Subject: Self-driving UV-C robot for hospital rooms

Hello,

We supply disinfection equipment and service to hospitals. Today porters push a lamp trolley from room to room, and it leaves shadows. We want a mobile robot that drives itself through empty rooms and irradiates them with UV-C light. We expect to take 100 a year.

It has to pass 800 mm gaps between beds and turn round in them. Keep it under 1.9 m tall and 85 kg. It should travel at 0.5 m/s or more, cross threshold strips 10 mm high, climb ramps of 1 in 8, and stay put on such a ramp with its power off. If it dies in a doorway, one person must be able to free it without tools and wheel it away.

Direct light must reach all round at heights from 0.6 to 1.5 m. At those heights, nothing more than 150 mm from the lamp housing may lie in the robot's own shadow. One charge must give 4 hours of irradiation at a total draw of 500 W. Our charging bays deliver 1.2 kW, adjustable to the battery, and should refill it within 4 hours.

Nobody may be exposed. If a person comes near from any side, the light must go out, even if the computer has failed. We also need an emergency stop to ISO 13850.

Beds and trolleys will hit it: allow 400 N sideways at its bottom edge. Someone leaning on it with 100 N at 1.5 m should not topple it. Rooms are at 10 to 30 °C, and the robot is wiped with disinfectant every day.

Our technicians must be able to change the lamps, a standard type please, with a screwdriver, and swap the battery without taking the robot apart.

Kind regards

## Design

The gap sets the plan and the light sets the height. I start with a round drum 500 mm across, which leaves 150 mm on each side in an 800 mm gap. At 75 kg the robot weighs 736 N. A ramp of 1 in 8 pulls it back with 91 N, and the hand at 1.5 m asks for 150 N m. Four hours at 500 W take 2.0 kWh.

**Light without shadows**

Standard T8 germicidal tubes with G13 caps, 36 W and 1,200 mm long, cover the height in one piece. Bare tubes round a pole would put glass where beds hit, so they stand behind slots in a metal skin. Each axis lies 28 mm under the skin behind a slot 68 mm wide. The skin curves back to the slot's edges, which stand 26 mm over the axis, so the axis is seen up to atan(34/26) = 53° to either side. I count a spot as lit only if it sees a tube's axis, which is half of the tube's width. With four tubes, the directions between them then stay in shadow until about 1 m from the skin. With six it is about 195 mm, still over the limit. With eight it is about 95 mm at the slots' lower ends, where the tubes stand furthest apart. So there are eight.

The housing is a cone, 490 mm across at the bottom and 240 mm at the top. A straight 490 mm cylinder would need a third more skin, and most of the extra would sit high up. The frame is a 9.5 mm aluminium floor, eight folded ribs, a middle ring and a head ring. Four rolled quarter panels of 1.5 mm aluminium close it, and their seams run through the slots. Folded, bright anodised troughs throw the light outward.

**Seeing all round**

A lidar on the head would look over chairs, and one in the front would miss the rear. I leave a 68 mm gap between drum and tower and put it there, in the middle, with its window at 412 to 448 mm. Four 18 mm stainless posts cross the gap and hide 5.4° each. A rear duct with the tower's connector hides about 53°; an ultrasonic sensor on the hatch looks that way.

**Keeping the tyres on the floor**

Two driven wheels on the centre line let the robot turn on the spot, and four castors keep it upright. Fixed wheels fail at the foot of a ramp. The castors touch 169 mm ahead of the axle and 217 mm behind, so at 1 in 8 the floor falls away 12 mm under the drive wheels. Each wheel therefore slides upright on a size 15 profile rail, with 19 mm of droop and 13 mm of rise. A trailing arm would be simpler, but drive and brake torque would then change the tyre's load.

The springs must be soft, or the tyres lose their grip in droop. Two a side at 1.36 N/mm, squeezed by 51 mm, give 139 N; with the 5 kg drive that makes 188 N under each tyre. At a friction of 0.4 both tyres hold 150 N. That also covers a 10° slope (128 N), which I take as my own margin.

Soft springs alone would let the tower lean, so a 7.9 mm alloy steel bar joins the carriers. It resists with about 16 N per millimetre between the wheels. One degree of lean is 6.9 mm over the 397 mm track, so it gives 6.9 × 16 × 0.397 = 44 N m.

**Drive and brake**

Climbing 1 in 8 with 15 N of rolling drag asks for 106 N, or 4.0 N m a wheel. A geared motor with brake and encoder in line would have to fit the 85 mm between battery and tyre. I choose a direct-drive motor inside the 150 mm wheel: 5 N m rated, 15 N m peak, 480°/s. The tyre's middle lies 1.5 mm from the outer 6003 bearing's middle, so that bearing takes the load almost squarely. The carriage sees the tyre 47 mm outboard of the springs. With half the robot on one wheel that is about 17 N m, against its 100 N m.

A spring-applied 6 N m brake sits on each shaft; the ramp asks for 3.4 N m. One handle at the rear lifts both brakes through Bowden cables.

**Battery, supply and people**

The battery is the heaviest piece at 22 kg, so it stands low in a folded steel tub between two ledges for the castors. It holds 25.6 V × 100 Ah = 2.56 kWh and slides out through a rear hatch. The lamps run from a 500 W inverter and four twin ballasts.

Four radars of 120° look along 30° and 135° to each side, so their fields overlap all round. Each has two self-tested outputs: one set drops the lamps' contactor, the other the inverter's enable, without the robot's own processors. The stop buttons' two channels each hold a relay, and either one brakes the wheels and puts out the lamps.

**Making and putting together**

At 100 a year I avoid hard tooling. Most of the structure is laser-cut and folded, which asks for even thickness, bends as tight as the sheet is thick, and clinch nuts where sheet is too thin to tap. Posts, spindles, hubs and lamp sleeves are turned. Cap and hood have shapes that sheet cannot take, so they are printed in PA12 and painted against ultraviolet. Motors, brakes, castors, rails and sensors are bought, and so are the electrics, except for four circuit boards of our own.

Castors and drives go on the chassis first, then uprights, springs and shelves, then the battery cover with its electronics, the strips and the deck. The tower is built on its own floor. As it is set down, one self-aligning connector joins all its leads, so no cable shows in the gap. Shells, battery and hatch come last.

To change a lamp, the technician takes four screws out of the lid, unlatches the upper holder, raises the tube 40 mm, swings it out through its slot and draws it down. The battery needs the hatch's four screws, two cable lugs and a keeper with two screws; the main fuse, bolted to its plus pole, moves over to the new one.

**Against the brief**

- Gap: met. 500 mm wide; with a castor swung outward it sweeps a circle of about 570 mm.
- Height: met, 1,707 mm. Mass: 75 kg by estimate, to be weighed.
- Speed: met, 0.63 m/s.
- Ramp: met by calculation. It uses 12 mm of the 19 mm droop at the foot and 12 mm of the 13 mm rise at the crest. If the robot reverses on the crest, the castors can stand apart for a moment and ask for 13.6 mm; the rubber bump stops must give the rest.
- Threshold: to be tested at speed. From a standstill it is missed: the two front castors carry about 200 N and need nearly as much push to climb 10 mm, while the tyres hold 150 N. Larger castors would not be enough, as the drive tyres themselves need a friction of tan(acos(65/75)) = 0.58 on the strip, against the 0.4 I count on. So the controller must back off and take each strip with a run-up, which isn't programmed yet; if that fails, castors and drive wheels must both grow.
- Freeing by hand: met on a flat floor, with one handle and some 15 N of push. Over a 10 mm threshold the drive tyres ask for 376 × 0.58 = 218 N, low down; to be tested.
- Light: met for shadow (95 mm) and height (slots from 508 to 1,599 mm). The dose in a real room is to be tested.
- Energy: four hours at 500 W use 78% of the battery. The tubes take 288 W of that; whether all the rest stays within 500 W is to be tested.
- Charging: met. 1.2 kW is 47 A, so a little over two hours plus the taper.
- People: the circuit is planned to put the light out without the computer; its performance level, at least c for ISO 13850, is still to be worked out. Detection is to be tested, above all of someone lying still, as the radars set aside what stands still; if they miss such a person, a further sensor is needed before release. Two stop buttons stand 1,663 mm up, within ISO 13850's range. One at the back alone would be out of reach from the front, so the second sits on the head beside the hood, on the robot's left, as cameras and radars fill the front itself. A lead inside the head puts it in series with the first in both channels.
- Bottom edge: beside the wheels a steel rail takes 400 N at about 120 MPa, against a yield of 235 MPa. The thin shell elsewhere is to be tested.
- Toppling: missed. The nearest tipping line, from a tyre to a front castor that is swung inward, passes 160 mm from the centre, so 736 × 0.160 / 1.5 = 79 N tips it, or a little less as it leans on its springs. Front castors set wider than 86 mm from the middle would help, but would swing further out of the drum. Before release castors and drive wheels must all move outward, under a wider drum, until every tipping line passes more than 150 / 736 = 0.204 m from the centre, with an allowance for the springs, and the turn in the 800 mm gap must be worked out again. The drive wheels must then also rise further than 13 mm: with the front castors touching 204 mm ahead and the rear ones, which trail outward, 50 mm further off at 254 mm, the ramp's crest asks for 204 × 254 / 458 / 8 = 14 mm, and reversing there, with all at 254 mm, for 16 mm.
- Warmth: a 60 mm fan should keep the base some 12 K over the room; to be tested. At 10 °C the tubes give less UV-C in the fans' air, so their output there must be measured and the irradiation time set by it.
- Wiping: to be tested with the hospitals' disinfectant; most of the outside is coated. Lid and hatch have open air slots, so the robot must not be sprayed.
- Lamp and battery change: met, once the rear castors are turned clear of the battery's way. The lid's screws take a 2 mm hexagon screwdriver; the battery's lugs also need a 13 mm spanner.

One more weak spot: between the slots the skin gives up to 4 mm under a hand before it lands on the reflectors. A push on the first panels must show that it springs back undented, or they need thicker sheet.

The wider stance that I ask for before release is not in the model yet: it still has the 500 mm drum, the castors and drive wheels in their present places and 13 mm of rise.

design.py (build123d, millimetres) builds the pieces and their assembly, and ends with product, the parts list, where each made piece names the folder of its shop programs. Its other words: bodies: what moves as one, the first standing still; joins: how the copies of a body hold; joints: a tree, each at 0 in the pose drawn; stops: copies that meet at the end of a range; couples: gears, screws, belts and cables; rolls: how it runs on the floor; springs: their two ends; cables: drawn only; order: each copy with the way it comes from, and how far; show: about six seconds of the product at work; along: threaded on before the wire is fixed; yearly: how many are made in a year; spec: the ratings, loads, sizes and flows of such a product; drives: what moves each axis. Part 1 of 5:

FILE: design.py
"""UV-C disinfection robot: a sprung two-wheel base under a slotted cone with eight germicidal tubes.

The front is -y, the left side +x. Bearings round the robot run from the front toward the left.
"""
import math
from collections import defaultdict

from build123d import *


# ---- Stock and holes
SHEET, PLATE, STEEL, STAINLESS = "aluminium 5052-H32", "aluminium 6061-T6", "mild steel S235", "stainless steel 303"
REFLECTOR_T, SKIN_T, BRACKET_T, LUG_T, CHASSIS_T = 1.21, 1.52, 1.9, 3.04, 4.76
DECK_T, LIDAR_PLATE_T, RING_T, CARRIER_T = 4.76, 7.94, 9.53, 12.7
CLEAR = {2: 2.4, 3: 3.4, 4: 4.5, 5: 5.5, 6: 6.6, 8: 9, 10: 11}
CORE = {3: 2.5, 4: 3.3, 5: 4.2, 6: 5, 8: 6.8}  # tap drills
CLINCH = {3: (4.2, 6.3, 1.5), 4: (5.4, 7.9, 2)}  # hole, body across, body high
STANDOFF_D, STANDOFF_L = 4.2, 8
PCB_T, PCB_HOLE = 1.6, {3: 3.2, 4: 4.3}
SIDES = (1, -1)  # left, right

# ---- Base: shells, strips and deck
BASE_R, DECK_Z = 250, 388
SHELL_IN = BASE_R - SKIN_T
DECK_R, DECK_UNDER = SHELL_IN - 0.3, DECK_Z - DECK_T
SKIRT_LOW, SKIRT_HIGH = 43, 77
SKIRT_FRONT = (48, 19)  # bearing of the S-curve's middle, and half its span
SKIRT_REAR = (137, 6)  # behind it, shells and hatch end level with the castors' ledge, so that the rear forks swing under them
FRONT_STRIP = dict(half=20, wing=38.5, arm=86, edge=22.5, screw=29, top=(70, 226), foot=(62, 224))
REAR_STRIP = dict(half=118, wing=136.5, arm=170, edge=120.5, screw=127.4, top=(86, 209), foot=(143, 184))
DOORWAY, REAR_FLANGE, HATCH, HATCH_SCREWS = (94, 286), (100, 202), (112, 293), [(s * 105, z) for s in SIDES for z in (104, 266)]  # half width, and height or inner edge
SHELL_SCREWS_Z = (104, 232, 360)
STRIP_ARM_H, STRIP_TAB_W = 28, 16
BUTTON_Z, KEY_SWITCH_Z, FRONT_SONAR_Z = 342, 296, 132
EXHAUST_Z, REAR_SONAR_Z = 240, 117  # on the hatch
GRILLE_SLOT, GRILLE_PITCH, GRILLE_SLOTS = 4.5, 7, 8
PANEL_HOLE, PANEL_KEYWAY, SONAR_HOLE = 22.3, (3.2, 24.1), 18.3  # the keyway's width, and the cut-out's height over it: IEC 60947-5-1
PANEL_PARTS = {  # bezel across and high, thread, length behind the panel, and the well in its face
    "Start button": (27, 2.5, 22, 36, (19, 6)), "Key switch": (29, 3, 22, 44, (8, 8)), "Sonar": (21.5, 2, 18, 28, None),
    "Stop button": (36, 14, 22, 42, (16, 16)),
}
KEYED = ("Key switch", "Stop button")  # a lug on the barrel stands in the keyway
REAR_PARTS = {  # over the hatch: x and z, flange, the body behind the panel's face with its corner radius, and the flange's screws
    "Isolator": dict(at=(70, 345), flange=(64, 64, 5), body=(50, 50, 38), corner=25, screws=[(a * 25, b * 25) for a in SIDES for b in SIDES]),
    "Brake release": dict(at=(0, 320), flange=(72, 44, 5), body=(44, 34, 28), corner=3, screws=[(s * 30, 0) for s in SIDES]),
    "Charge socket": dict(at=(-74, 352), flange=(72, 36, 5), body=(44, 26, 30), corner=3, screws=[(s * 30, 0) for s in SIDES]),
}
STUD_PITCH, STUD_BASE, CHARGE_PITCH = 28, 6, 24  # M8 studs on isolator and fuse block, M6 studs on the charging socket
SIDE_SONAR = (51, 117)  # bearing, height
SONAR_RING_D, SONAR_RING_RIM, SONAR_SEAT, SONAR_FLOOR = 30, (33, 1), 11, 1.5  # the rim: across and high; the seat lies so far behind the strip's face
SONAR_HORN, RING_CLIP = (31, 26, 22), (28.6, 1.5)  # the horn at its mouth, throat and seat; groove and ring thickness of DIN 471 30
KEY_D, KEY_PITCH, KEY_ROWS, KEY_FLANGE_D, KEY_PROUD = 24, 28, (-226, -197), 26.5, 0.5
KEYS = [(k * KEY_PITCH, y) for y in KEY_ROWS for k in (-1, 0, 1)]
KEY_GAP, KEY_PLAY, KEY_SKIN, KEY_FOAM = STANDOFF_L - DECK_T, 0.3, 3.4, (18, 9, 6)  # the foam ring is squeezed by 15%
POST_D, POST_R, POST_BEARINGS, POST_TAP = 18, 190, (45, 135, 225, 315), (8, 16, 20)
LIDAR_PLATE_R, LIDAR_PLATE_BACK, LIDAR_D, LIDAR_H = 73, 62, 122, 52
LIDAR_PCD, LIDAR_LEAD, LIDAR_LEAD_D = 90, (0, 30), 16
LIDAR_SCREW_R, LIDAR_SCREW_BEARINGS = 67.5, (-67.5, -22.5, 22.5, 67.5)
DUCT_FRONT, DUCT_MID, DUCT_HALF, DUCT_TIP, DUCT_SCREW = 137, 162.5, 63, 80, (50, 13)
DOCK, DOCK_Y, DOCK_EAR, DOCK_SCREW_X, DOCK_BACK, DOCK_MOUTH = (66, 24), 151.5, 3, 38, 10, 12  # the connector in the duct, which mates as the tower is set down
COMPUTER_SCREWS = [(x, y) for x in (-86, 86) for y in (-29, 94)]
COMPUTER_GAP, COMPUTER = 12, (186, 140, 40)
TIE_MOUNTS = [(0, -88), (-127, 179), (127, 179), (-238, 0), (238, 0)]

# ---- Chassis
TUB_Z, TUB_IN, TUB_HALF, TUB_R = 40, 126, 203, 244
TUB_TOP = TUB_Z + CHASSIS_T
MOTOR_NOTCH, WHEEL_NOTCH = (98, 66), (165, 80)  # from this x outward, and half as long
CASTOR_D, CASTOR_W, CASTOR_H, CASTOR_TRAIL, CASTOR_HEAD = 70, 22, 88, 25, 44
CASTORS = {"front left": (86, -194, 20), "front right": (-86, -194, 90),  # x, y, way it trails
           "rear left": (116, 192, 102), "rear right": (-116, 192, 90)}  # the battery passes between them
GATE, TONGUE, LEDGE_BACK = (93, 118), (50, 160), 214  # the way out through the rear ledge, and the floor that runs on into it: half width and y
SKIRT_RAIL_R, SKIRT_RAIL_IN, SKIRT_RAIL_FOOT, SKIRT_RAIL_SCREWS = 247.6, 226, (187, 119), [(195, s * y) for s in SIDES for y in (92, 111)]
LEDGE_TOP = CASTOR_H + CHASSIS_T
UPRIGHT_W, UPRIGHT_X, UPRIGHT_Y = 19.05, 176, 110
UPRIGHT_FOOT, UPRIGHT_HEAD = (6, 16, 20), (5, 14, 17)  # thread, its length, depth drilled
UPRIGHTS = [(sx * UPRIGHT_X, sy * UPRIGHT_Y) for sx in SIDES for sy in SIDES]
SHELF_Z, SHELF_X, SHELF_LIP, SHELF_SCREWS, SHELF_EAR, SHELF_RELIEF = 195, (96, 196), 50, (25, 41), (140, 108), 6
SHELF_WAYS, GROMMET_D = [(120, -45), (120, 45)], 22
SERVO, SERVO_X, SERVO_SCREW_Y = (120, 30, 76), 179, 66
SHELF_PILLAR_L, SHELF_PILLAR_X = 90, 157  # carry the power panel over the left drive and the safety board over the right

# ---- Hub drive, along its axle from the wheel carrier's outer face
TYRE_D, TYRE_W, TYRE_OUT, TYRE_LIP_D = 150, 45, 221, 100
AXLE_Z, DRIVE_X = TYRE_D / 2, 158
HUB_OUT = TYRE_OUT - DRIVE_X
HUB_IN, HUB_D, HUB_WEB, TYRE_LIP = 10.7, 122, 5, 2
STATOR_D, STATOR_BORE, STACK_AT, STACK_L, WINDING = 100, 48, 25, 25, 5
ROTOR_D, AIR_GAP, BOND = 114, 0.6, 0.05
SPINDLE_D, SPINDLE_FLANGE, SPINDLE_NOSE, SPINDLE_NECK = HUB_D, 9, 51.5, 56
DUST_RING = (HUB_D, ROTOR_D, 2)  # the hub's rim squeezes it by 15%
SPIGOT_D, SPIGOT_L, SPIGOT_PLAY = 91, 3, 0.1
BEARING_BORE, BEARING_D, BEARING_W, BEARING_LIP, OUTER_BEARING_AT = 17, 35, 10, 31, 37  # 6003-2RS C3
BEARING_SEAT, BEARING_HOUSING, SHAFT_RELIEF = BEARING_BORE + 0.006, BEARING_D + 0.012, 16.7  # k5 in the rings that turn, H7 round those that stand
BORE_CLIP, SHAFT_CLIP = (37, 1.5), (16.2, 1)  # groove and ring thickness of DIN 472 35 and DIN 471 17
SHAFT_FLANGE_D, SHAFT_FLANGE_T, SHAFT_COLLAR_D, PILOT_D, WHEEL_PCD, WHEEL_SCREWS = 46, 6, 21.5, 20, 33, 6
PILOT_L, JACK_ANGLES, DOWEL_ANGLE, DOWEL = HUB_WEB, (30, 150, 270), 90, (4, 10)  # the pilot ends flush with the hub
MANDREL_TAP = (8, 10, 13)  # takes the fitter's mandrel, which lengthens the pilot and centres the hub before its magnets reach the stator
BRAKE_D, BRAKE_L, BRAKE_PCD, BRAKE_BORE, BRAKE_FLANGE, BRAKE_HUB_L, BRAKE_SLOT, BRAKE_GAP = 87, 42.3, 72, 14, 6, 18, 6, 0.3
BRAKE_ANGLES, MOUNT_ANGLES, LEAD_ANGLES, MOUNT_R, LEAD_D, LEAD_NOTCH = (30, 150, 270), (0, 60, 120, 180), (30, 150), 52, 11.5, 8
YOKE_AT, YOKE_IN, YOKE_T, YOKE_W, YOKE_PIN, YOKE_REACH, YOKE_SWING, WIRE_HOLE = 31, 45.5, 3, 10, 5, 85, 8, 2.5  # the brake's hand release: 12 mm of cable at 35 N
RELEASE_DRUM_R, RELEASE_DRUM_AT, SHEATH_D, SHEATH_BEND, FERRULE = 9, 18, 5, 50, (5.2, 7)  # the drum winds 14 mm; a ferrule's seat, across and deep
ADJUSTER, ADJUSTER_OUT = (6, 20, 10), 8  # thread, its length, and the head's; set so far out, it gives 5 mm either way
KEY_W, KEY_L, KEYWAY_DEPTH = 5, 16, 3  # DIN 6885 A
KEY_AT = -SPIGOT_L - BRAKE_FLANGE - BRAKE_HUB_L / 2
BRAKE_BACK = -SPIGOT_L - BRAKE_L
ENCODER_BORE, ENCODER_HUB_D, ENCODER_H, ENCODER_SCREW_X, SHAFT_STEP, SHAFT_END = 8, 14, 9, 20, -30, -57

# ---- Suspension
DROOP, BUMP = 19, 13  # for the foot of a 10 degree ramp, and for a sill of 12.7; the wheel slides upright, so that neither drive nor brake changes its load
CARRIER_X, CARRIER_UNDER, CARRIER_ENDS, TAIL_UNDER, TAIL_TOP, HORN_HALF, FORK_Y, FORK_JAW = DRIVE_X - CARRIER_T / 2, 15, (-119, 116), 3, 60, 14, -80, 17
RAIL, RAIL_WAIST, RAIL_PITCH, RAIL_SINK = (140, 15, 15), 11, 60, (7.5, 5.3)  # profile rail of size 15, ISO 12090
CARRIAGE, CARRIAGE_BLOCK, CARRIAGE_FLANGE, CARRIAGE_GAP, CARRIAGE_PITCH = (61.4, 47, 24), (39.4, 32), 8.9, 4.3, (30, 38)
RAIL_X, RAIL_Y, RAIL_Z, CARRIAGE_Z = DRIVE_X - CARRIER_T - CARRIAGE[2], 90, 116, 104
RAIL_POST, RAIL_POST_PITCH = (19.05, 31.75), 16
RAIL_POST_X = RAIL_X - RAIL_POST[0] / 2
RAIL_DOWEL, RAIL_DOWEL_AT, RAIL_DOWEL_HOLE = (3, 10), (6, 12.5), (3.2, 7, 3.8)  # two in the tub, at opposite corners of each post's foot, set the wheel's toe; the post's hole: across, deep and at its mouth
BUFFER_D, BUFFER_H, BUFFER_STUD, BUFFER_Y = 20, 15, 15, -110
SEAT_D, SEAT_T, SEAT_SPIGOT_D, SEAT_H, SEAT_TAP = 34, 3, 26.5, 9, (4, 8, 10)
SPRING_D, SPRING_WIRE, SPRING_COILS, SPRING_FREE = 32, 2.3, 8, 105
SPRING_Y, SPRING_Z = 70, AXLE_Z + TAIL_TOP + SEAT_T
SPRING_FITTED = SHELF_Z - SEAT_T - SPRING_Z
BAR_D, BAR_BEND, BAR_LEG_X, BAR_Y, BAR_BORE = 7.938, 16, 126, -155, 8.1
BAR_BLOCK, BAR_BLOCK_X, BAR_BLOCK_PITCH = (36, 11, 12.7), 103, 24
BAR_Z, BAR_TIP = LEDGE_TOP + BAR_BLOCK[1], DRIVE_X + 1
ROLLER_D, ROLLER_FLANGE, ROLLER_PLAY = 14, (20, 2), 0.2

# ---- Battery and electrics
BATTERY, PAD_T, PAD = (182, 244, 233), 0.5, (170, 230)  # eight cells of 27 x 175 x 200 stand in a row, under their management board
BATTERY_Z = TUB_TOP + PAD_T
BATTERY_TOP = BATTERY_Z + BATTERY[2]
POLE_X, POLE_Z, POLE_BASE, POLE_STUD = -20, {"plus": 105, "minus": 195}, (20, 14), 13  # on the rear face, behind the hatch
FUSE_REACH, FUSE_H, FUSE_LINK = 30, 28, 2.5  # the main fuse is bolted straight on the plus pole
LUG, LUG_REACH, LUG_BARREL, BOOT_BORE, BOOT_WALL = (16, 2.5), 28, (10, 14), 19.3, 1.5  # the palm: across and thick; the barrel: across and long
HANDLE, HANDLE_Y, PULL_Z = (110, 45, 4), 40, 150
CUSHION, CUSHION_GAP = (28, 28, 8), 5.9  # foam, squeezed by 26% as the battery comes home; the gap also passes its folded handles
CUSHIONS = [(s * 54, -104) for s in SIDES]
END_STOP, END_STOP_Z = (96, 16, 4), (66, 240)  # rubber before the battery, on the tub's wall and the cover's, and behind it on the keeper
KEEPER_TOP, KEEPER_SCREWS = 78, [(s * 30, 148) for s in SIDES]
PEG_D, PEG_H = 12, 15
PEGS = [(sx * (BATTERY[0] + PEG_D + 1) / 2, sy * 113) for sx in SIDES for sy in SIDES]
CHASSIS_EARTH = (-126, -190)
COVER_W, COVER_IN, COVER_FOOT, COVER_SCREW, COVER_LEG, COVER_EAR = 184, 128, 158, (70, 149), (95, 120), (104, 123)  # the rear legs' edges in x; the top's edges in y, beside and between them
COVER_OUT, COVER_TOP = COVER_IN + BRACKET_T, BATTERY_TOP + CUSHION_GAP + BRACKET_T
BOARD_Z = COVER_TOP - BRACKET_T + STANDOFF_L
INVERTER, INVERTER_Z, INVERTER_SCREWS = (170, 118, 55), 195, [(x, z) for x in (-70, 70) for z in (-66, 66)]
PANEL_UNITS = {  # on the power panel: size, half the screws' spacing, and x, y and turn of each
    "Fuse block": ((64, 56, 24), 38, [(146, 42, 0)]), "Contactor": ((40, 44, 42), 27, [(146, -18, 0), (146, -66, 0)]), "Tap fuses": ((30, 20, 18), 21, [(200, -42, 90)])}
CONTACTOR_PITCH, BLOCK_STUD_Y = 20, 14
BLOCK_FUSES, BLOCK_FUSE_PITCH, BLOCK_FUSE_Y = 2 * [(5, 19, 8)] + 2 * [(9, 29, 14)], 13, -13  # two standard and two maxi blade fuses of ISO 8820-3, as far as they stand out
IMU_Y, IMU_SCREW_X = -21, 21
BOARDS = {  # middle, size, screws, mounting holes, and the middle of each socket
    "Power board": dict(y=32, size=(160, 64), corner=3, screw=3, holes=[(x, y) for x in (-75, 75) for y in (-27, 27)], sockets={
        "supply": (-12, 25), "key switch": (-40, 25), "safety": (-73, 0), "computer": (56, 25), "camera hub": (64, 17), "lidar": (73, 0), "control": (60, -26)}),
    "Control board": dict(y=-77, size=(160, 70), corner=3, screw=3, holes=[(x, y) for x in (-75, 75) for y in (-30, 30)], sockets={
        "link": (-4, 28), "computer": (40, 28), "supply": (60, 28), "left drive": (73, 10), "right drive": (-73, 10), "left sonar": (73, -12), "right sonar": (-73, -12),
        "front sonar": (-48, -28), "rear sonar": (-52, 28), "button": (8, -28), "keys": (40, -28)}),
    "Safety board": dict(y=0, size=(194, 112), corner=3, screw=4, holes=[(s * x, y) for s in SIDES for x, y in ((64, -49), (80, 31))], sockets={  # the tower's leads take its outer row
        **{f"radar {k + 1}": (19.5 * k - 63, 49) for k in range(4)}, "stop": (16, 49), "fan 1": (32, 49), "fan 2": (44, 49), "fan 3": (56, 49), "light line": (68, 49),
        "precharge": (-79, -49), "link": (-30, -49), "contactor 2": (6, -49), "contactor 1": (23, -49), "left brake": (37, -49), "right brake": (47, -49), "supply": (80, -49),
        "inverter": (-91, -22), "speed": (-91, 8), "release": (91, 2), "charge": (91, -13), "reset": (91, -31)}),
    "Key board": dict(y=-202, size=(102, 70), corner=3, screw=3, holes=[(x, y) for x in (-46, 46) for y in (-24, 14)], sockets={"keys": (30, 31)}),
}

# ---- Tower; heights count from the cone's lower edge
TOWER_Z, CONE_R, TAPER, TOWER_H = 456, 245, 0.1, 1251
LEAN = math.degrees(math.atan(TAPER))
COS, SIN = math.cos(math.atan(TAPER)), math.sin(math.atan(TAPER))
PANEL_H, SEAM = 1236, 0.3
SLOT_W, SLOT_R, SLOT_Z = 68, 22, (52, 1143)
RIM_TAP, HEAD_RIM_TAP = (4, 11, 13), (4, 7.5, 12)  # the head ring's are drilled through into the lamps' openings
PANEL_SCREWS = ((5.5, 2.4), (1181, 3.1))  # height, and the bearing of a pair's screws from their seam
LAMP_BEARINGS = [45 * k for k in range(8)]
RIB_BEARINGS = [b + 22.5 for b in LAMP_BEARINGS]
LAMP_D, LAMP_L, LAMP_DEPTH, PIN_PITCH, LAMP_PIN = 26, 1199.4, 28, 12.7, (2.4, 7)  # T8 tube with G13 caps, IEC 60061
SOCKET_D, SOCKET_H, SOCKET_EAR, SOCKET_SCREW_X, SOCKET_SEAT_W = 27, 12.5, 2.5, 19, 48  # as fitted: each sprung face is in by half of its 2, so a lamp may be 2 off either way
TROUGH_BACK, TROUGH_LIP, TROUGH_Z = (15, 46), (36, 8), (30, 1160)  # half width and depth under the skin
TROUGH_TAB_W, TROUGH_FOOT_SCREW, TROUGH_TIE_SCREW, TROUGH_HEAD_SCREW, TROUGH_WAY = 26, (6, 172), 184, 67, (22, 8)
BRACKET_R = (164, 195, 231)  # inner end, bend, outer end
RIB_W, RIB_LEG, RIB_DEPTH, RIB_TAB_W, RIB_FOOT_SCREWS, RIB_HEAD_SCREW = 22, 14, 38, 14, (217, 229), 76
BALLAST, BALLAST_Z, BALLAST_SCREWS = (30, 280, 28), 230, 134
MID_RING_Z, MID_RING_R, MID_TAB = 630, (105, 134), (18, 22, 14)  # tab: width, length, place of its screw
TIE_R, TIE_HOLE, LEAD_R = 111, 4.8, 97  # cable ties on the middle ring, and where their cables pass it
SLEEVE_D, SLEEVE_BORE, SLEEVE_L, SLEEVE_FLANGE = 33, 30.5, 74, (37, 1)  # a tube of 28, the most that IEC 60081 allows, can lean in it as it is changed
LATCH_W, LATCH_T, LATCH_TAB, LATCH_BARB = 9, 1.2, 7, 0.7  # the upper holders' latches
HEAD_RING_Z, HEAD_RING_BORE, LAMP_SLOT = 1175.5, 42, (SLEEVE_D + 1.8, SLEEVE_D + 0.6)
HEAD_RING_TOP = HEAD_RING_Z + RING_T
PILLAR_R, PILLAR_L = 54, 40
CROWN_Z, CROWN_R, CROWN_BORE, CROWN_MOUTH = HEAD_RING_TOP + PILLAR_L, (66, 70, 108), 38, 27  # hub, bend, tip
FAN, FAN_T, FAN_X, FAN_PITCH, FAN_BORE, GUARD_T = 120, 25, 92, 105, 116, 1.6
EXHAUST, EXHAUST_PITCH, EXHAUST_BORE = 60, 50, 57  # the base's fan
JUNCTION_Y, JUNCTION_SCREW_X, EARTH_SCREW = 105, 36, (62, 130)
CAMERA_HUB, CAMERA_HUB_SCREWS = (40, 70, 22), [(0, s * 41) for s in SIDES]  # between the fans
WINDOW_W, WINDOW_H, WINDOW_Z, BEZEL_BACK, BEZEL_SCREW = 77, 15, 1198, 113.5, (23, 109)
LENSES, LENS_L = ((0, 11), (-34, 5), (34, 5)), 10.5  # x, barrel
HOOD_ROOT_Z, HOOD_NOSE, HOOD_BROW, HOOD_WALL, HOOD_SECTOR = 1208, (145, 1224), (134.5, 1246), 2.2, 41
HOOD_SIDE = ((68, 102), (58.5, 133))  # two points of its side face: x, and how far forward
HOOD_SLOT = (134.5, 15.5, 10.5)  # radius, half span, width
HOOD_NOTCH, HOOD_CAMERA, HOOD_LUG = (38, 1215), (129.5, 1221, 45), (107, 33, 1238)
FLOOR_CAMERA, CAMERA_WELL, BLOCK_SCREW_Y = (222.5, -6, 40), (104, 29, -214.5), -192  # forward, height, degrees down; its opening in the floor
DEPTH_MODULE, MODULE_EAR_X, MODULE_EAR_T = (70.7, 14, 10.5), 45.5, 1.5
LIGHT_H, LIGHT_T, LIGHT_FROM = 6, 2.6, 42
LIGHT_WAY = (112.5, PANEL_H + LIGHT_H / 2, 4)  # bearing, height and width of the notch for its lead
CAP_T, CAP_SPIGOT_R, CAP_IN, CAP_SKIRT_Z, CAP_SEAM_R, CAP_BOSS_FLOOR = 3, 119.4, 116, 1231, 117, 4
LID_R, LID_PLAY, LID_LEDGE, LID_SCREW_R, SPOKE, INSERT = 113, 0.3, 108, 105, (14, 4), (4, 4)  # the insert: its hole and its length
PILLAR_BEARINGS, CAP_BEARINGS = RIB_BEARINGS[::2], RIB_BEARINGS[1::2]
RADAR, RADAR_DOWN, ANTENNA_R = (20, 14, 4), 15, 84
FRONT_RADAR = (129, 22, 1237, 30)  # in the hood's corners: radius, bearing, height, and the bearing that it looks along
REAR_RADAR, REAR_RADAR_BEARINGS, RADAR_WINDOW, RADAR_WINDOW_Z = (118.5, 1217), (135, 225), (44, 38, 6), 1209  # behind plastic windows in the skin
STOP_BEARINGS, STOP_Z, STOP_HOLE, COLLAR_D, COLLAR_T = (202.5, 67.5), 1207, 22.5, 44, 2  # at the back of the head and beside the hood, 1663 over the floor (ISO 13850)

UP = (Align.CENTER, Align.CENTER, Align.MIN)
DOWN = (Align.CENTER, Align.CENTER, Align.MAX)


# ================================================================ Geometry
def polar(r, bearing, z=0.0):
    return Vector(r * math.sin(math.radians(bearing)), -r * math.cos(math.radians(bearing)), z)


def ring_of(r, angles):
    return [(r * math.cos(math.radians(a)), r * math.sin(math.radians(a))) for a in angles]


def turned(bearing):
    return Rot(0, 0, bearing)


def seat(point, way):
    """A place at the point whose z runs the given way."""
    return Plane(origin=point, z_dir=way).location


def facing(point, way, up):
    """The same, with its y given too."""
    return Plane(origin=point, x_dir=Vector(up).cross(Vector(way)), z_dir=way).location


def cone_r(z, depth=0.0):
    """Radius at that height of the cone that lies so deep under the tower's skin."""
    return CONE_R - TAPER * z - depth / COS


def on_cone(z, bearing=0.0, depth=0.0):
    """A place on that cone: z points out of it, y up its slope."""
    return turned(bearing) * Pos(0, -cone_r(z, depth), z) * Rot(90 - LEAN, 0, 0)


def on_lamp_axis(r, z):
    """Where the front lamp's axis meets a seat that rises outward from radius r at height z; z runs up the lamp."""
    height = (z + (cone_r(0, LAMP_DEPTH) - r) * TAPER) / (1 + TAPER**2)
    return Pos(0, -cone_r(height, LAMP_DEPTH), height) * Rot(-LEAN, 0, 0)


def lens_front(x):
    return math.sqrt(cone_r(WINDOW_Z) ** 2 - x**2) + 0.6


def camera_place(forward, z, down):
    return Pos(0, -forward, z) * Rot(90 + down, 0, 0)


def folded(plane, corners, t):
    """Section of bent sheet: the corners lie on one face, the metal is on their left, the inside radius is t."""
    points = [Vector(*c) for c in corners]
    ways = [(b - a).normalized() for a, b in zip(points, points[1:])]
    lefts = [Vector(-w.Y, w.X) for w in ways]
    with BuildSketch(plane) as section:
        with BuildLine():
            for off in (0, t):
                start = points[0] + lefts[0] * off
                for corner, a, b, m, n in zip(points[1:], ways, ways[1:], lefts, lefts[1:]):
                    hand = math.copysign(1, a.cross(b).Z)
                    back = (2 * t if hand > 0 else t) * math.tan(math.radians(a.get_angle(b)) / 2)
                    enter, leave = corner - a * back + m * off, corner + b * back + n * off
                    Line(start, enter)
                    TangentArc(enter, leave, tangent=a)
                    start = leave
                Line(start, points[-1] + lefts[-1] * off)
            Line(points[0], points[0] + lefts[0] * t)
            Line(points[-1], points[-1] + lefts[-1] * t)
        make_face()
    return section.sketch


def profile(points, plane=Plane.XZ):
    """A straight-sided section; on the default plane the points are radius and height."""
    with BuildSketch(plane) as section:
        with BuildLine():
            Polyline(*points, close=True)
        make_face()
    return section.sketch


def radial(bearing):
    """The upright plane through the robot's axis at that bearing, with x as the radius."""
    return Plane(origin=(0, 0, 0), x_dir=polar(1, bearing), z_dir=polar(1, bearing - 90))


def holes(places, d, depth=None):
    """Drills down from each place: right through, or so deep."""
    with Locations(*places):
        if depth is None:
            Hole(d / 2)
        else:
            Cylinder(d / 2, depth, align=DOWN, mode=Mode.SUBTRACT)


def blind_holes(places, d, thread, drilled):
    """Tapped holes: the thread, and under it the tap drill with its point."""
    holes(places, d, thread)
    holes(places, CORE[d], drilled)
    with Locations(*places):
        with Locations((0, 0, -drilled)):
            Cone(0, CORE[d] / 2, 0.3 * CORE[d], align=DOWN, mode=Mode.SUBTRACT)


def countersinks(places, d):
    """For ISO 10642 heads."""
    with Locations(*places):
        CounterSinkHole(CLEAR[d] / 2, 1.12 * d, counter_sink_angle=90)


def at_height(points, z):
    return [Pos(p[0], p[1], z) for p in map(tuple, points)]


FLIP = Rot(180, 0, 0)
TOWER = Pos(0, 0, TOWER_Z)
LOWER_SOCKET = on_lamp_axis(BRACKET_R[1] - LUG_T * math.tan(math.radians(LEAN / 2)), RING_T + LUG_T)
CROWN_SEAT = on_lamp_axis(CROWN_R[1] - LUG_T * math.tan(math.radians(LEAN / 2)), CROWN_Z + LUG_T)
SOCKET_SCREWS = [Pos(s * SOCKET_SCREW_X, 0, 0) for s in SIDES]
LIDAR_SCREWS = [polar(LIDAR_SCREW_R, b) for b in LIDAR_SCREW_BEARINGS] + [Vector(s * (LIDAR_PLATE_R - 9), LIDAR_PLATE_BACK - 9) for s in SIDES]
WHEEL_BOLTS = ring_of(WHEEL_PCD / 2, range(0, 360, 360 // WHEEL_SCREWS))
JACK_SCREWS, DOWEL_AT = ring_of(WHEEL_PCD / 2, JACK_ANGLES), ring_of(WHEEL_PCD / 2, [DOWEL_ANGLE])
LIDAR_BOLTS = ring_of(LIDAR_PCD / 2, (30, 150, 270))
DUCT_SCREWS = [(sx * DUCT_SCREW[0], DUCT_MID + sy * (DUCT_MID - DUCT_FRONT - DUCT_SCREW[1])) for sx in SIDES for sy in SIDES]
STRIPS = ((FRONT_STRIP, -1), (REAR_STRIP, 1))
TIE_BEARINGS = PILLAR_BEARINGS + [180]
STRIP_TOP_SCREWS = [(s * strip["top"][0], end * strip["top"][1]) for strip, end in STRIPS for s in SIDES]
STRIP_FOOT_SCREWS = [(s * strip["foot"][0], end * strip["foot"][1]) for strip, end in STRIPS for s in SIDES]
COVER_SCREWS = [(s * x, y) for x, y in ((COVER_SCREW[0], -COVER_SCREW[1]), (sum(COVER_LEG) / 2, COVER_SCREW[1])) for s in SIDES]
RAIL_POST_BOLTS = [(RAIL_POST_X, RAIL_Y + s * RAIL_POST_PITCH / 2) for s in SIDES]
RAIL_DOWELS = [(s * RAIL_DOWEL_AT[0], s * RAIL_DOWEL_AT[1]) for s in SIDES]
TUB_DOWELS = [(s * RAIL_POST_X + x, RAIL_Y + y) for x, y in RAIL_DOWELS for s in SIDES]
RAIL_SCREWS = [(k * RAIL_PITCH, 0) for k in (-1, 0, 1)]
CARRIAGE_SCREWS = [(a * CARRIAGE_PITCH[0] / 2, b * CARRIAGE_PITCH[1] / 2) for a in SIDES for b in SIDES]
BAR_BLOCK_SCREWS = [(sx * BAR_BLOCK_X, BAR_Y + sy * BAR_BLOCK_PITCH / 2) for sx in SIDES for sy in SIDES]
TUB_THREADS = [(s * x, y) for x, y in SKIRT_RAIL_SCREWS for s in SIDES] + KEEPER_SCREWS
DOCK_SCREWS = [(s * DOCK_SCREW_X, DOCK_Y) for s in SIDES]
FAN_SCREWS = [(s * FAN_X + a * FAN_PITCH / 2, b * FAN_PITCH / 2) for s in SIDES for a in SIDES for b in SIDES]
TROUGH_FOOT_SCREWS = [(turned(b) * Pos(s * TROUGH_FOOT_SCREW[0], -TROUGH_FOOT_SCREW[1])).position for b in LAMP_BEARINGS for s in SIDES]
HEAD_RING_SCREWS = [polar(TROUGH_HEAD_SCREW, b) for b in LAMP_BEARINGS] + [polar(RIB_HEAD_SCREW, b) for b in RIB_BEARINGS]
RIB_FEET = [polar(r, b) for b in RIB_BEARINGS for r in RIB_FOOT_SCREWS]
FLOOR_THREADS = FAN_SCREWS + RIB_FEET + [(s * JUNCTION_SCREW_X, JUNCTION_Y) for s in SIDES] + [EARTH_SCREW] + CAMERA_HUB_SCREWS + DOCK_SCREWS
BEZEL_SCREWS = [(turned(b) * Pos(s * BEZEL_SCREW[0], -BEZEL_SCREW[1])).position for b in (0, *REAR_RADAR_BEARINGS) for s in SIDES]
LID_SCREWS = [polar(LID_SCREW_R, b) for b in PILLAR_BEARINGS]
FRONT_RADARS = [Pos(polar(FRONT_RADAR[0], s * FRONT_RADAR[1])) * turned(s * FRONT_RADAR[3]) * camera_place(0, FRONT_RADAR[2], RADAR_DOWN) for s in SIDES]
RADAR_SEAT, STOP_SEATS = camera_place(*REAR_RADAR, RADAR_DOWN), [on_cone(STOP_Z, b) for b in STOP_BEARINGS]
STOP_IN_REAR_PANEL, STOP_IN_FRONT_PANEL = turned(-POST_BEARINGS[2]) * STOP_SEATS[0], turned(-POST_BEARINGS[0]) * STOP_SEATS[1]
BLOCK_SCREWS = [(s * MODULE_EAR_X, BLOCK_SCREW_Y) for s in SIDES]
SEAT_SCREWS = [Pos(s * SPRING_Y, TAIL_TOP, CARRIER_T / 2) * Rot(-90, 0, 0) for s in SIDES]
CARRIER_HOLES = ring_of(MOUNT_R, MOUNT_ANGLES) + [(RAIL_Y + y, CARRIAGE_Z - AXLE_Z + x) for x, y in CARRIAGE_SCREWS]
HOOD_SCREWS = [polar(HOOD_LUG[0], s * HOOD_LUG[1]) for s in SIDES]


def board_holes(name):
    return [(x, BOARDS[name]["y"] + y) for x, y in BOARDS[name]["holes"]]


def panel_screws(z, pair):
    """A quarter panel's three screws at one height: one in the middle, one beside each seam."""
    return [on_cone(z, b) for b in (pair - 45, 0, 45 - pair)]


def rim_holes(row):
    """The twelve tapped holes in a ring's rim, from its outer face."""
    return [turned(b) * place * Pos(0, 0, -SKIN_T) for b in POST_BEARINGS for place in panel_screws(*row)]


def strip_corner(x):
    return Vector(x, -math.sqrt(SHELL_IN**2 - x**2))


def shell_screws(strip, side):
    """Places on the shell's outside of the three screws into one wing of a strip that stands at the front."""
    bearing = side * math.degrees(math.asin(strip["screw"] / SHELL_IN))
    return [turned(bearing) * Pos(0, -BASE_R, z) * Rot(90, 0, 0) for z in SHELL_SCREWS_Z]


def wing_nuts(strip):
    """The same screws' places on the inside of the strip, with z pointing inward."""
    sag = SHELL_IN - math.sqrt(SHELL_IN**2 - ((strip_corner(strip["wing"]) - strip_corner(strip["half"])).length / 2) ** 2)
    return [place * Pos(0, 0, -SKIN_T - sag - BRACKET_T) * FLIP for s in SIDES for place in shell_screws(strip, s)]


def on_strip(strip, z):
    return Pos(0, strip_corner(strip["half"]).Y, z) * Rot(90, 0, 0)


def on_rear(x, z):
    """A place on the outside of the rear strip, with y up."""
    return Pos(x, 0, 0) * turned(180) * on_strip(REAR_STRIP, z)


def on_cover(x, z):
    """A place on the outside of the battery cover's front wall, with y up."""
    return facing((x, -COVER_OUT, z), (0, -1, 0), (0, 0, 1))


HEAD_RIM_HOLES = [Pos(0, 0, -HEAD_RING_Z) * place for place in rim_holes(PANEL_SCREWS[1])]
CONTROLS = {  # where each panel part stands
    "Start button": on_strip(FRONT_STRIP, BUTTON_Z), "Key switch": on_strip(FRONT_STRIP, KEY_SWITCH_Z), "Sonar": on_strip(FRONT_STRIP, FRONT_SONAR_Z) * Pos(0, 0, -SONAR_SEAT),
    "Stop button": TOWER * STOP_SEATS[0] * Pos(0, 0, COLLAR_T), "Front stop button": TOWER * STOP_SEATS[1] * Pos(0, 0, COLLAR_T),
    **{name: on_rear(*part["at"]) for name, part in REAR_PARTS.items()},
}
SIDE_SONARS = {s: turned(s * SIDE_SONAR[0]) * Pos(0, -BASE_R, SIDE_SONAR[1]) * Rot(90, 0, 90) for s in SIDES}
HATCH_FACE = on_rear(0, 0) * Pos(0, 0, BRACKET_T)
REAR_SONAR, EXHAUST_AT = (HATCH_FACE * Pos(0, z) for z in (REAR_SONAR_Z, EXHAUST_Z))
REAR_NUTS = [on_rear(*screw) for screw in HATCH_SCREWS] + [CONTROLS[name] * Pos(*screw) for name, part in REAR_PARTS.items() for screw in part["screws"]]
FERRULES = {s: seat((-s * REAR_PARTS["Brake release"]["body"][0] / 2, -s * RELEASE_DRUM_R, -RELEASE_DRUM_AT), (-s, 0, 0)) for s in SIDES}  # in the release control's two sides
EXHAUST_SCREWS = [(a * EXHAUST_PITCH / 2, b * EXHAUST_PITCH / 2) for a in SIDES for b in SIDES]
POLES = {name: facing((POLE_X, BATTERY[1] / 2 + POLE_BASE[1], z), (0, 1, 0), (1, 0, 0)) for name, z in POLE_Z.items()}  # the seats of the lugs in each unit's own coordinates: y runs along the lug
FUSE_STUD = Pos(0, FUSE_REACH, FUSE_H)
ISOLATOR_STUDS = [facing((0, s * STUD_PITCH / 2, -REAR_PARTS["Isolator"]["body"][2] - STUD_BASE), (0, 0, -1), way) for s, way in ((-1, (0, -1, 0)), (1, (-1, 0, 0)))]  # in, out
BLOCK_STUDS = [Pos(s * STUD_PITCH / 2, BLOCK_STUD_Y, PANEL_UNITS["Fuse block"][0][2] + STUD_BASE) for s in SIDES]  # plus, minus
SHELF_PILLARS = [(SHELF_PILLAR_X + y, x) for x, y in BOARDS["Safety board"]["holes"]]
PANEL_Z = SHELF_Z + CHASSIS_T + SHELF_PILLAR_L
PANEL_NUTS = [Pos(x, y) * turned(turn) * Pos(s * half, 0) for _, half, spots in PANEL_UNITS.values() for x, y, turn in spots for s in SIDES]
BOARD_AT = {**{name: Pos(0, BOARDS[name]["y"], BOARD_Z) for name in ("Power board", "Control board")},
            "Safety board": Pos(-SHELF_PILLAR_X, 0, PANEL_Z) * turned(90)}
SHELVES = {s: Pos(0, 0, SHELF_Z) * turned(90 - 90 * s) for s in SIDES}
SERVOS = {s: SHELVES[s] * Pos(SERVO_X, 0, CHASSIS_T) * turned(90) for s in SIDES}
COMPUTER_MID = sum(y for _, y in COMPUTER_SCREWS) / len(COMPUTER_SCREWS)
COMPUTER_AT, INVERTER_AT = Pos(0, COMPUTER_MID, DECK_UNDER - COMPUTER_GAP) * Rot(0, 180, 0), on_cover(0, INVERTER_Z)
PORT_DEPTH, BALLAST_END = 22, BALLAST[1] / 2 - 12
PORTS = {  # the keyed sockets of the bought units, in their own coordinates: place, and the cable's size
    "Servo drive": {**{name: (seat((x, SERVO[1] / 2, z), (0, 1, 0)), d) for name, x, z, d in (("phases", -47, 31, 6), ("hall", 47, 31, 4), ("encoder", 0, 22, 4), ("plus", 12, 66, 4.5), ("minus", -12, 50, 4.5))},
                    "bus": (seat((0, SERVO[1] / 2, 36), (0, 1, 0)), 4), "bus out": (seat((47, SERVO[1] / 2, 56), (0, 1, 0)), 4)},
    "Camera hub": {**{name: (Pos(x, y, CAMERA_HUB[2]), 3) for name, x, y in (("lens 1", -10, 20), ("lens 0", -10, -10), ("lens 2", 4, -10), ("hood camera", 4, 20))},
                   "floor camera": (seat((11, -CAMERA_HUB[1] / 2, 12), (0, -1, 0)), 3), "computer": (seat((-12, CAMERA_HUB[1] / 2, 12), (0, 1, 0)), 4),
                   "supply": (seat((12, CAMERA_HUB[1] / 2, 12), (0, 1, 0)), 3)},
    "Computer": {**{name: (seat((x, COMPUTER[1] / 2, PORT_DEPTH), (0, 1, 0)), 4) for name, x in (("antenna -1", 42), ("cameras", 6), ("antenna 1", -12), ("supply", -54))},
                 **{name: (seat((x, -COMPUTER[1] / 2, PORT_DEPTH), (0, -1, 0)), 3) for name, x in (("serial", -40), ("inertial", 20))}, "lidar": (seat((COMPUTER[0] / 2, -3.5, 29), (1, 0, 0)), 5)},
    "Inverter": {"plus": (seat((INVERTER[0] / 2, 49, 22), (1, 0, 0)), 6), "minus": (seat((INVERTER[0] / 2, 49, 41), (1, 0, 0)), 6), "mains": (seat((60, INVERTER[1] / 2, 28), (0, 1, 0)), 7),
                 "earth": (seat((-INVERTER[0] / 2, -40, 28), (-1, 0, 0)), 3), "remote": (seat((-INVERTER[0] / 2, 40, 28), (-1, 0, 0)), 3)},
    "Ballast": {"mains": (seat((9.5, -BALLAST_END, 22.5), (0, -1, 0)), 5), **{(end, s): (seat((-s * 10, end * BALLAST_END, 13), (0, end, 0)), 3) for end in SIDES for s in SIDES}},
}
WALL_SCREWS = [on_cover(x, INVERTER_Z + z) for x, z in INVERTER_SCREWS]
COVER_STANDOFFS = board_holes("Power board") + board_holes("Control board") + [(s * IMU_SCREW_X, IMU_Y) for s in SIDES]
ENCODER_SET_SCREW = seat(polar(ENCODER_HUB_D / 2, 60, ENCODER_H / 2 - 0.5), polar(1, 60))  # its key passes between two of the brake's screws
BALLAST_SEAT = on_cone(BALLAST_Z, 0, RIB_DEPTH) * Rot(0, 180, 0)
MID_RING_SEAT = on_cone(MID_RING_Z - MID_TAB[2], 0, RIB_DEPTH) * Rot(0, 180, 0)
RIB_NUTS = [BALLAST_SEAT * Pos(0, s * BALLAST_SCREWS, 0) for s in SIDES]


# ================================================================ Base: made pieces
def make_chassis():
    """A tub for the battery between two raised ledges for the castors; the battery slides out through the rear one."""
    wall = TUB_IN + CHASSIS_T
    with BuildPart() as chassis:
        extrude(folded(Plane.YZ, [(-BASE_R, CASTOR_H), (-wall, CASTOR_H), (-wall, TUB_Z), (wall, TUB_Z), (wall, CASTOR_H), (BASE_R, CASTOR_H)], CHASSIS_T), BASE_R, both=True)
        with BuildSketch() as plan:
            Circle(TUB_R)
            Rectangle(2 * TUB_HALF, 2 * BASE_R, mode=Mode.INTERSECT)
            for x, half in (MOTOR_NOTCH, WHEEL_NOTCH):
                with Locations(*[(s * (x + BASE_R / 2), 0) for s in SIDES]):
                    Rectangle(BASE_R, 2 * half, mode=Mode.SUBTRACT)
            fillet([v for v in plan.vertices() if abs(v.Y) < TUB_IN], 6)
            for half, y in (GATE, (BASE_R, LEDGE_BACK)):
                with Locations((0, y)):
                    Rectangle(2 * half, BASE_R, align=(Align.CENTER, Align.MIN), mode=Mode.SUBTRACT)
        extrude(amount=DECK_Z, mode=Mode.INTERSECT)
        with BuildSketch(Plane.XY.offset(TUB_Z)):
            RectangleRounded(2 * TONGUE[0], TONGUE[1], 6, align=(Align.CENTER, Align.MIN))
        extrude(amount=CHASSIS_T)
        holes([(x, y) for x, y, _ in CASTORS.values()], CLEAR[10])
        holes(UPRIGHTS + [(s * x, y) for x, y in RAIL_POST_BOLTS + [(CARRIER_X, BUFFER_Y)] for s in SIDES], CLEAR[6])
        holes(TUB_DOWELS, RAIL_DOWEL[0])
        holes(TUB_THREADS + BAR_BLOCK_SCREWS, 5)
        holes(COVER_SCREWS + STRIP_FOOT_SCREWS + PEGS + [CHASSIS_EARTH], 4)
    return chassis.part


def make_upright():
    length = DECK_UNDER - TUB_TOP
    with BuildPart() as upright:
        Box(UPRIGHT_W, UPRIGHT_W, length, align=UP)
        blind_holes([FLIP], *UPRIGHT_FOOT)
        blind_holes([Pos(0, 0, length)], *UPRIGHT_HEAD)
        holes([Pos(0, 0, SHELF_Z + z - TUB_TOP) * Rot(90, 0, 0) for z in SHELF_SCREWS], 5)
    return upright.part


SHELF_THREADS = [(x, s * y) for x, y in ((CARRIER_X, SPRING_Y), (SERVO_X, SERVO_SCREW_Y)) for s in SIDES] + SHELF_PILLARS


def make_shelf():
    """Spans two uprights and the rail post over a wheel: takes the springs and the bump stop, and carries the servo drive."""
    end, (inner, outer), (ear_x, ear_y) = UPRIGHT_Y - UPRIGHT_W / 2, SHELF_X, SHELF_EAR
    lip = ear_x + SHELF_RELIEF
    with BuildPart() as shelf:
        extrude(folded(Plane.YZ.offset(lip), [(-end, SHELF_LIP), (-end, 0), (end, 0), (end, SHELF_LIP)], CHASSIS_T), outer - lip, dir=(1, 0, 0))
        fillet(shelf.edges().filter_by(Axis.Y).group_by(Axis.Z)[-1], 6)
        with BuildSketch():
            with Locations((inner, 0)):
                RectangleRounded(ear_x - inner, 2 * ear_y, 6, align=(Align.MIN, Align.CENTER))
                Rectangle(lip - inner, 2 * end - 5 * CHASSIS_T, align=(Align.MIN, Align.CENTER))
        extrude(amount=CHASSIS_T)
        holes([Pos(UPRIGHT_X, 0, z) * Rot(90, 0, 0) for z in SHELF_SCREWS], CLEAR[5])
        holes([(CARRIER_X, 0)] + [(x, s * y) for x, y in RAIL_POST_BOLTS for s in SIDES], CLEAR[6])
        holes(SHELF_THREADS, 4)
        holes(SHELF_WAYS, GROMMET_D)
    return shelf.part


def make_skirt_rail():
    """Bridges the wheel just behind the skirt's edge, and takes a knock into the chassis."""
    foot_x, foot_y = SKIRT_RAIL_FOOT
    with BuildPart() as rail:
        with BuildSketch() as plan:
            Circle(SKIRT_RAIL_R)
            with Locations((foot_x, 0)):
                Rectangle(BASE_R, 2 * foot_y, align=(Align.MIN, Align.CENTER), mode=Mode.INTERSECT)
            RectangleRounded(2 * SKIRT_RAIL_IN, 2 * WHEEL_NOTCH[1], 8, mode=Mode.SUBTRACT)
            fillet([v for v in plan.vertices() if v.X < foot_x + 1 or abs(v.Y) > foot_y - 1], 4)
        extrude(amount=CHASSIS_T)
        holes(SKIRT_RAIL_SCREWS, CLEAR[5])
    return rail.part

def make_power_panel():
    """Carries fuse block, contactors and tap fuses, on the same pillars as the safety board."""
    with BuildPart() as panel:
        with BuildSketch():
            with Locations((SHELF_PILLAR_X, 0)):
                RectangleRounded(*BOARDS["Safety board"]["size"][::-1], 6)
        extrude(amount=LUG_T)
        holes(SHELF_PILLARS, CLEAR[4])
        holes(PANEL_NUTS, CLINCH[4][0])
    return panel.part


def make_battery_cover():
    """Shuts the battery in from above and carries the electrics; behind, it stands on two legs beside the battery's way."""
    under, (leg_in, leg_out), (ear, back) = COVER_TOP - BRACKET_T, COVER_LEG, COVER_EAR
    with BuildPart() as cover:
        extrude(folded(Plane.YZ, [(-COVER_FOOT, LEDGE_TOP), (-COVER_IN, LEDGE_TOP), (-COVER_IN, under), (COVER_IN, under), (COVER_IN, LEDGE_TOP), (COVER_FOOT, LEDGE_TOP)], BRACKET_T), leg_out, both=True)
        with BuildSketch() as plan:
            half = [(COVER_W / 2, -COVER_FOOT), (COVER_W / 2, ear), (leg_out, ear), (leg_out, COVER_FOOT), (leg_in, COVER_FOOT), (leg_in, back)]
            Polygon(*half, *[(-x, y) for x, y in half[::-1]], align=None)
            fillet([v for v in plan.vertices() if abs(v.Y - back) > 1], 6)
        extrude(amount=COVER_TOP, mode=Mode.INTERSECT)
        holes(COVER_SCREWS, CLEAR[4])
        holes(COVER_STANDOFFS, STANDOFF_D)
        holes(WALL_SCREWS, CLINCH[4][0], BRACKET_T)
    return cover.part


def make_battery_keeper():
    """Screwed down behind the battery once it is home."""
    with BuildPart() as keeper:
        extrude(folded(Plane.YZ, [(TUB_IN, KEEPER_TOP), (TUB_IN, TUB_TOP), (TONGUE[1] - 2, TUB_TOP)], LUG_T), TONGUE[0], both=True)
        fillet([e for e in keeper.edges() if abs(e.length - LUG_T) < 0.01 and (e.center().Z > KEEPER_TOP - 1 or e.center().Y > TONGUE[1] - 3)], 4)
        holes(KEEPER_SCREWS, CLEAR[5])
    return keeper.part


def make_battery_pad():
    """The battery slides on it."""
    with BuildPart() as pad:
        with BuildSketch():
            RectangleRounded(*PAD, 10)
        extrude(amount=PAD_T)
    return pad.part


def make_battery_cushion():
    with BuildPart() as cushion:
        with BuildSketch():
            RectangleRounded(*CUSHION[:2], 4)
        extrude(amount=CUSHION[2])
    return cushion.part


def make_end_stop():
    with BuildPart() as stop:
        with BuildSketch():
            RectangleRounded(*END_STOP[:2], 4)
        extrude(amount=END_STOP[2])
    return stop.part


def keyed_hole(places):
    """The cut-out for a 22 mm panel part that must not turn."""
    width, height = PANEL_KEYWAY
    with BuildSketch(*map(Plane, places)) as cut_out:
        Circle(PANEL_HOLE / 2)
        Rectangle(width, height - PANEL_HOLE / 2, align=(Align.CENTER, Align.MIN))
    return cut_out.sketch


def strip_body(strip, low, top, arms):
    """A flat face for the controls, a wing under each shell, and arms with tabs: at the top to the deck, at the foot to the chassis."""
    half, wing, arm = (strip_corner(strip[k]) for k in ("half", "wing", "arm"))
    both = lambda points: [(-p.X, p.Y) for p in points[::-1]] + [(p.X, p.Y) for p in points]
    with BuildPart() as body:
        extrude(folded(Plane.XY.offset(low), both([half, wing - (wing - half).normalized() * 2]), BRACKET_T), top - low, dir=(0, 0, 1))
        for end in arms:
            (level, way, d), (x, y) = {"top": (DECK_UNDER, -1, CLINCH[3][0]), "foot": (LEDGE_TOP, 1, CLEAR[4])}[end], strip[end]
            root = level + way * 4 * BRACKET_T
            extrude(folded(Plane.XY.offset(root), both([half, wing, arm]), BRACKET_T), STRIP_ARM_H, dir=(0, 0, way))
            for s in SIDES:
                start, along = Vector(s * wing.X, wing.Y), Vector(s * (arm.X - wing.X), arm.Y - wing.Y).normalized()
                screw = Vector(s * x, -y)
                foot = start + along * (screw - start).dot(along)
                inward = (screw - foot).normalized()
                across = Plane(origin=(foot.X, foot.Y, level), x_dir=inward, z_dir=inward.cross(Vector(0, 0, way)))
                extrude(folded(across, [(0, 6 * BRACKET_T), (0, 0), ((screw - foot).length + 7, 0)], BRACKET_T), STRIP_TAB_W / 2, both=True)
                holes([Pos(screw.X, screw.Y, level + 3)], d, 6)
        holes([place * Pos(0, 0, 1) for place in wing_nuts(strip)], CLINCH[4][0], 4)
    return body.part


def make_front_strip():
    with BuildPart() as strip:
        add(strip_body(FRONT_STRIP, SKIRT_HIGH, DECK_Z, ("top", "foot")))
        holes([CONTROLS["Start button"]], PANEL_HOLE)
        extrude(keyed_hole([CONTROLS["Key switch"]]), -BRACKET_T, mode=Mode.SUBTRACT)
        holes([on_strip(FRONT_STRIP, FRONT_SONAR_Z)], SONAR_RING_D + 0.3)
    return strip.part


def body_section(name, play=0.0):
    """What a flanged rear part has behind the panel."""
    (width, height, _), corner = REAR_PARTS[name]["body"], REAR_PARTS[name]["corner"]
    with BuildSketch() as section:
        if 2 * corner == width:
            Circle(corner + play)
        else:
            RectangleRounded(width + 2 * play, height + 2 * play, corner + play)
    return section.sketch


def make_rear_strip():
    """The frame of the battery's doorway; its head carries the main switch gear, in the shelter of the deck."""
    face, (half, inner) = strip_corner(REAR_STRIP["half"]).Y, REAR_FLANGE
    with BuildPart() as strip:
        add(strip_body(REAR_STRIP, CASTOR_H, DECK_UNDER - 0.3, ("foot",)))
        with Locations((0, face, DECK_UNDER)):
            Box(2 * (half + BRACKET_T), 3 * BRACKET_T, 3 * BRACKET_T, align=DOWN, mode=Mode.SUBTRACT)  # reliefs beside the flange
        extrude(folded(Plane.YZ, [(-inner, DECK_UNDER), (face, DECK_UNDER), (face, DECK_UNDER - 4 * BRACKET_T)], BRACKET_T), half, both=True)
        holes([Pos(-x, -y, DECK_UNDER) for x, y in STRIP_TOP_SCREWS[2:]], CLINCH[3][0], BRACKET_T)
        with BuildSketch(Plane(on_strip(REAR_STRIP, 0))):
            RectangleRounded(2 * DOORWAY[0], 2 * DOORWAY[1], 4)
        extrude(amount=-BRACKET_T, mode=Mode.SUBTRACT)
        for name in REAR_PARTS:
            extrude(turned(180) * CONTROLS[name] * body_section(name, 0.5), -BRACKET_T, mode=Mode.SUBTRACT)
        holes([turned(180) * place for place in REAR_NUTS], CLINCH[4][0], BRACKET_T)
    return strip.part


def make_hatch():
    """Closes the doorway; y is the height over the floor. The base's warm air is blown out through its grille, and fresh air rises past the chassis."""
    half, top = HATCH
    with BuildPart() as hatch:
        with BuildSketch():
            with Locations((0, CASTOR_H)):
                RectangleRounded(2 * half, top - CASTOR_H, 6, align=(Align.CENTER, Align.MIN))
            for k in range(GRILLE_SLOTS):
                y = (k - (GRILLE_SLOTS - 1) / 2) * GRILLE_PITCH
                with Locations((0, EXHAUST_Z + y)):
                    SlotOverall(round(2 * math.sqrt((EXHAUST_BORE / 2) ** 2 - y**2)), GRILLE_SLOT, mode=Mode.SUBTRACT)
        extrude(amount=BRACKET_T)
        holes(HATCH_SCREWS + [(x, EXHAUST_Z + y) for x, y in EXHAUST_SCREWS], CLEAR[4])
        holes([(0, REAR_SONAR_Z)], SONAR_HOLE)
    return hatch.part


def skirt_step(bearing, span, high_side, high):
    """What the S-curve takes from the skirt, seen along its middle bearing."""
    half, middle = high_side * BASE_R * math.sin(math.radians(span)), (SKIRT_LOW + high) / 2
    with BuildSketch(Plane(turned(bearing) * Rot(90, 0, 0))) as step:
        with BuildLine():
            TangentArc((half, high), (0, middle), tangent=(-high_side, 0))
            TangentArc((-half, SKIRT_LOW), (0, middle), tangent=(high_side, 0))
            Polyline((-half, SKIRT_LOW), (-half, 0), (1.5 * half, 0), (1.5 * half, high), (half, high))
        make_face()
    return step.sketch


def make_left_shell():
    start, end = math.degrees(math.asin(FRONT_STRIP["edge"] / BASE_R)), 180 - math.degrees(math.asin(REAR_STRIP["edge"] / BASE_R))
    with BuildPart() as shell:
        revolve(profile([(SHELL_IN, SKIRT_LOW), (BASE_R, SKIRT_LOW), (BASE_R, DECK_Z), (SHELL_IN, DECK_Z)], radial(start)), Axis.Z, end - start)
        for (bearing, span), side, high in ((SKIRT_FRONT, -1, SKIRT_HIGH), (SKIRT_REAR, 1, CASTOR_H)):
            extrude(skirt_step(bearing, span, side, high), BASE_R + 5, dir=polar(1, bearing), mode=Mode.SUBTRACT)
        for first, last, high in ((0, SKIRT_FRONT[0] - SKIRT_FRONT[1] - 2, SKIRT_HIGH), (sum(SKIRT_REAR) + 2, 180, CASTOR_H)):  # cut high over the castors
            revolve(profile([(BASE_R - 9, 0), (BASE_R + 9, 0), (BASE_R + 9, high), (BASE_R - 9, high)], radial(first)), Axis.Z, last - first, mode=Mode.SUBTRACT)
        holes(shell_screws(FRONT_STRIP, 1) + [turned(180) * p for p in shell_screws(REAR_STRIP, -1)], CLEAR[4], 4)
        holes([SIDE_SONARS[1]], SONAR_HOLE, 4)
    return shell.part


def make_right_shell():
    with BuildPart() as shell:
        add(mirror(make_left_shell(), Plane.YZ, mode=Mode.PRIVATE))
    return shell.part


def dock_way():
    """The cut-out for either half of the tower's connector."""
    with BuildSketch() as cut_out:
        with Locations((0, DOCK_Y)):
            RectangleRounded(DOCK[0] + 0.8, DOCK[1] + 0.8, 3)
    return cut_out.sketch


def make_deck():
    with BuildPart() as deck:
        with BuildSketch():
            Circle(DECK_R)
            half, wing = (strip_corner(FRONT_STRIP[k]) + Vector(0, BRACKET_T + 0.4) for k in ("half", "wing"))  # the front strip passes its rim
            Polygon((-wing.X, -BASE_R), (wing.X, -BASE_R), (wing.X, wing.Y), (half.X, half.Y), (-half.X, half.Y), (-wing.X, wing.Y), align=None, mode=Mode.SUBTRACT)
        extrude(amount=DECK_T)
        extrude(dock_way(), DECK_T, mode=Mode.SUBTRACT)
        holes([LIDAR_LEAD], LIDAR_LEAD_D)
        holes(KEYS, KEY_D + 0.4)
        holes([polar(POST_R, b) for b in POST_BEARINGS], CLEAR[8])
        holes(board_holes("Key board"), STANDOFF_D)
        holes(LIDAR_SCREWS, 3)
        holes(DUCT_SCREWS + DOCK_SCREWS, 4)
        countersinks(at_height(UPRIGHTS, DECK_T), 5)
        countersinks(at_height(STRIP_TOP_SCREWS + COMPUTER_SCREWS + TIE_MOUNTS, DECK_T), 3)
    return deck.part


def make_lidar_plate():
    with BuildPart() as plate:
        with BuildSketch() as plan:
            Circle(LIDAR_PLATE_R)
            Rectangle(2 * LIDAR_PLATE_R, LIDAR_PLATE_R, align=(Align.CENTER, Align.MIN))
            with Locations((0, LIDAR_PLATE_BACK)):
                Rectangle(3 * LIDAR_PLATE_R, LIDAR_PLATE_R, align=(Align.CENTER, Align.MIN), mode=Mode.SUBTRACT)
            fillet(plan.vertices().group_by(Axis.Y)[-1], 6)
        extrude(amount=LIDAR_PLATE_T)
        holes([LIDAR_LEAD], LIDAR_LEAD_D)
        holes(LIDAR_SCREWS, CLEAR[3])
        countersinks([p * FLIP for p in at_height(LIDAR_BOLTS, 0)], 4)
    return plate.part


def make_duct_half():
    """Two of these, face to face, hide the connector that feeds the tower; the origin is the middle of its face's lower edge."""
    deep, tab = DUCT_MID - DUCT_FRONT - 1, DUCT_SCREW[1] + 6
    with BuildPart() as duct:
        extrude(folded(Plane.XY.offset(0.3), [(-DUCT_TIP, deep), (-DUCT_HALF, 0), (DUCT_HALF, 0), (DUCT_TIP, deep)], SKIN_T), TOWER_Z - DECK_Z - 0.8, dir=(0, 0, 1))
        for s in SIDES:
            with Locations((s * DUCT_SCREW[0], 0, 0)):
                Box(16, 3 * SKIN_T, 3 * SKIN_T, align=UP, mode=Mode.SUBTRACT)  # reliefs beside the tab
            extrude(folded(Plane.YZ.offset(s * DUCT_SCREW[0]), [(0, 5 * SKIN_T), (0, 0), (tab, 0)], SKIN_T), 6, both=True)
        holes([(s * DUCT_SCREW[0], DUCT_SCREW[1]) for s in SIDES], CLEAR[4])
    return duct.part


def make_post():
    length = TOWER_Z - DECK_Z
    with BuildPart() as post:
        Cylinder(POST_D / 2, length, align=UP)
        chamfer(post.edges().filter_by(GeomType.CIRCLE), 0.5)
        blind_holes([FLIP, Pos(0, 0, length)], *POST_TAP)
    return post.part


LENS_FLANGE = KEY_GAP - KEY_PLAY
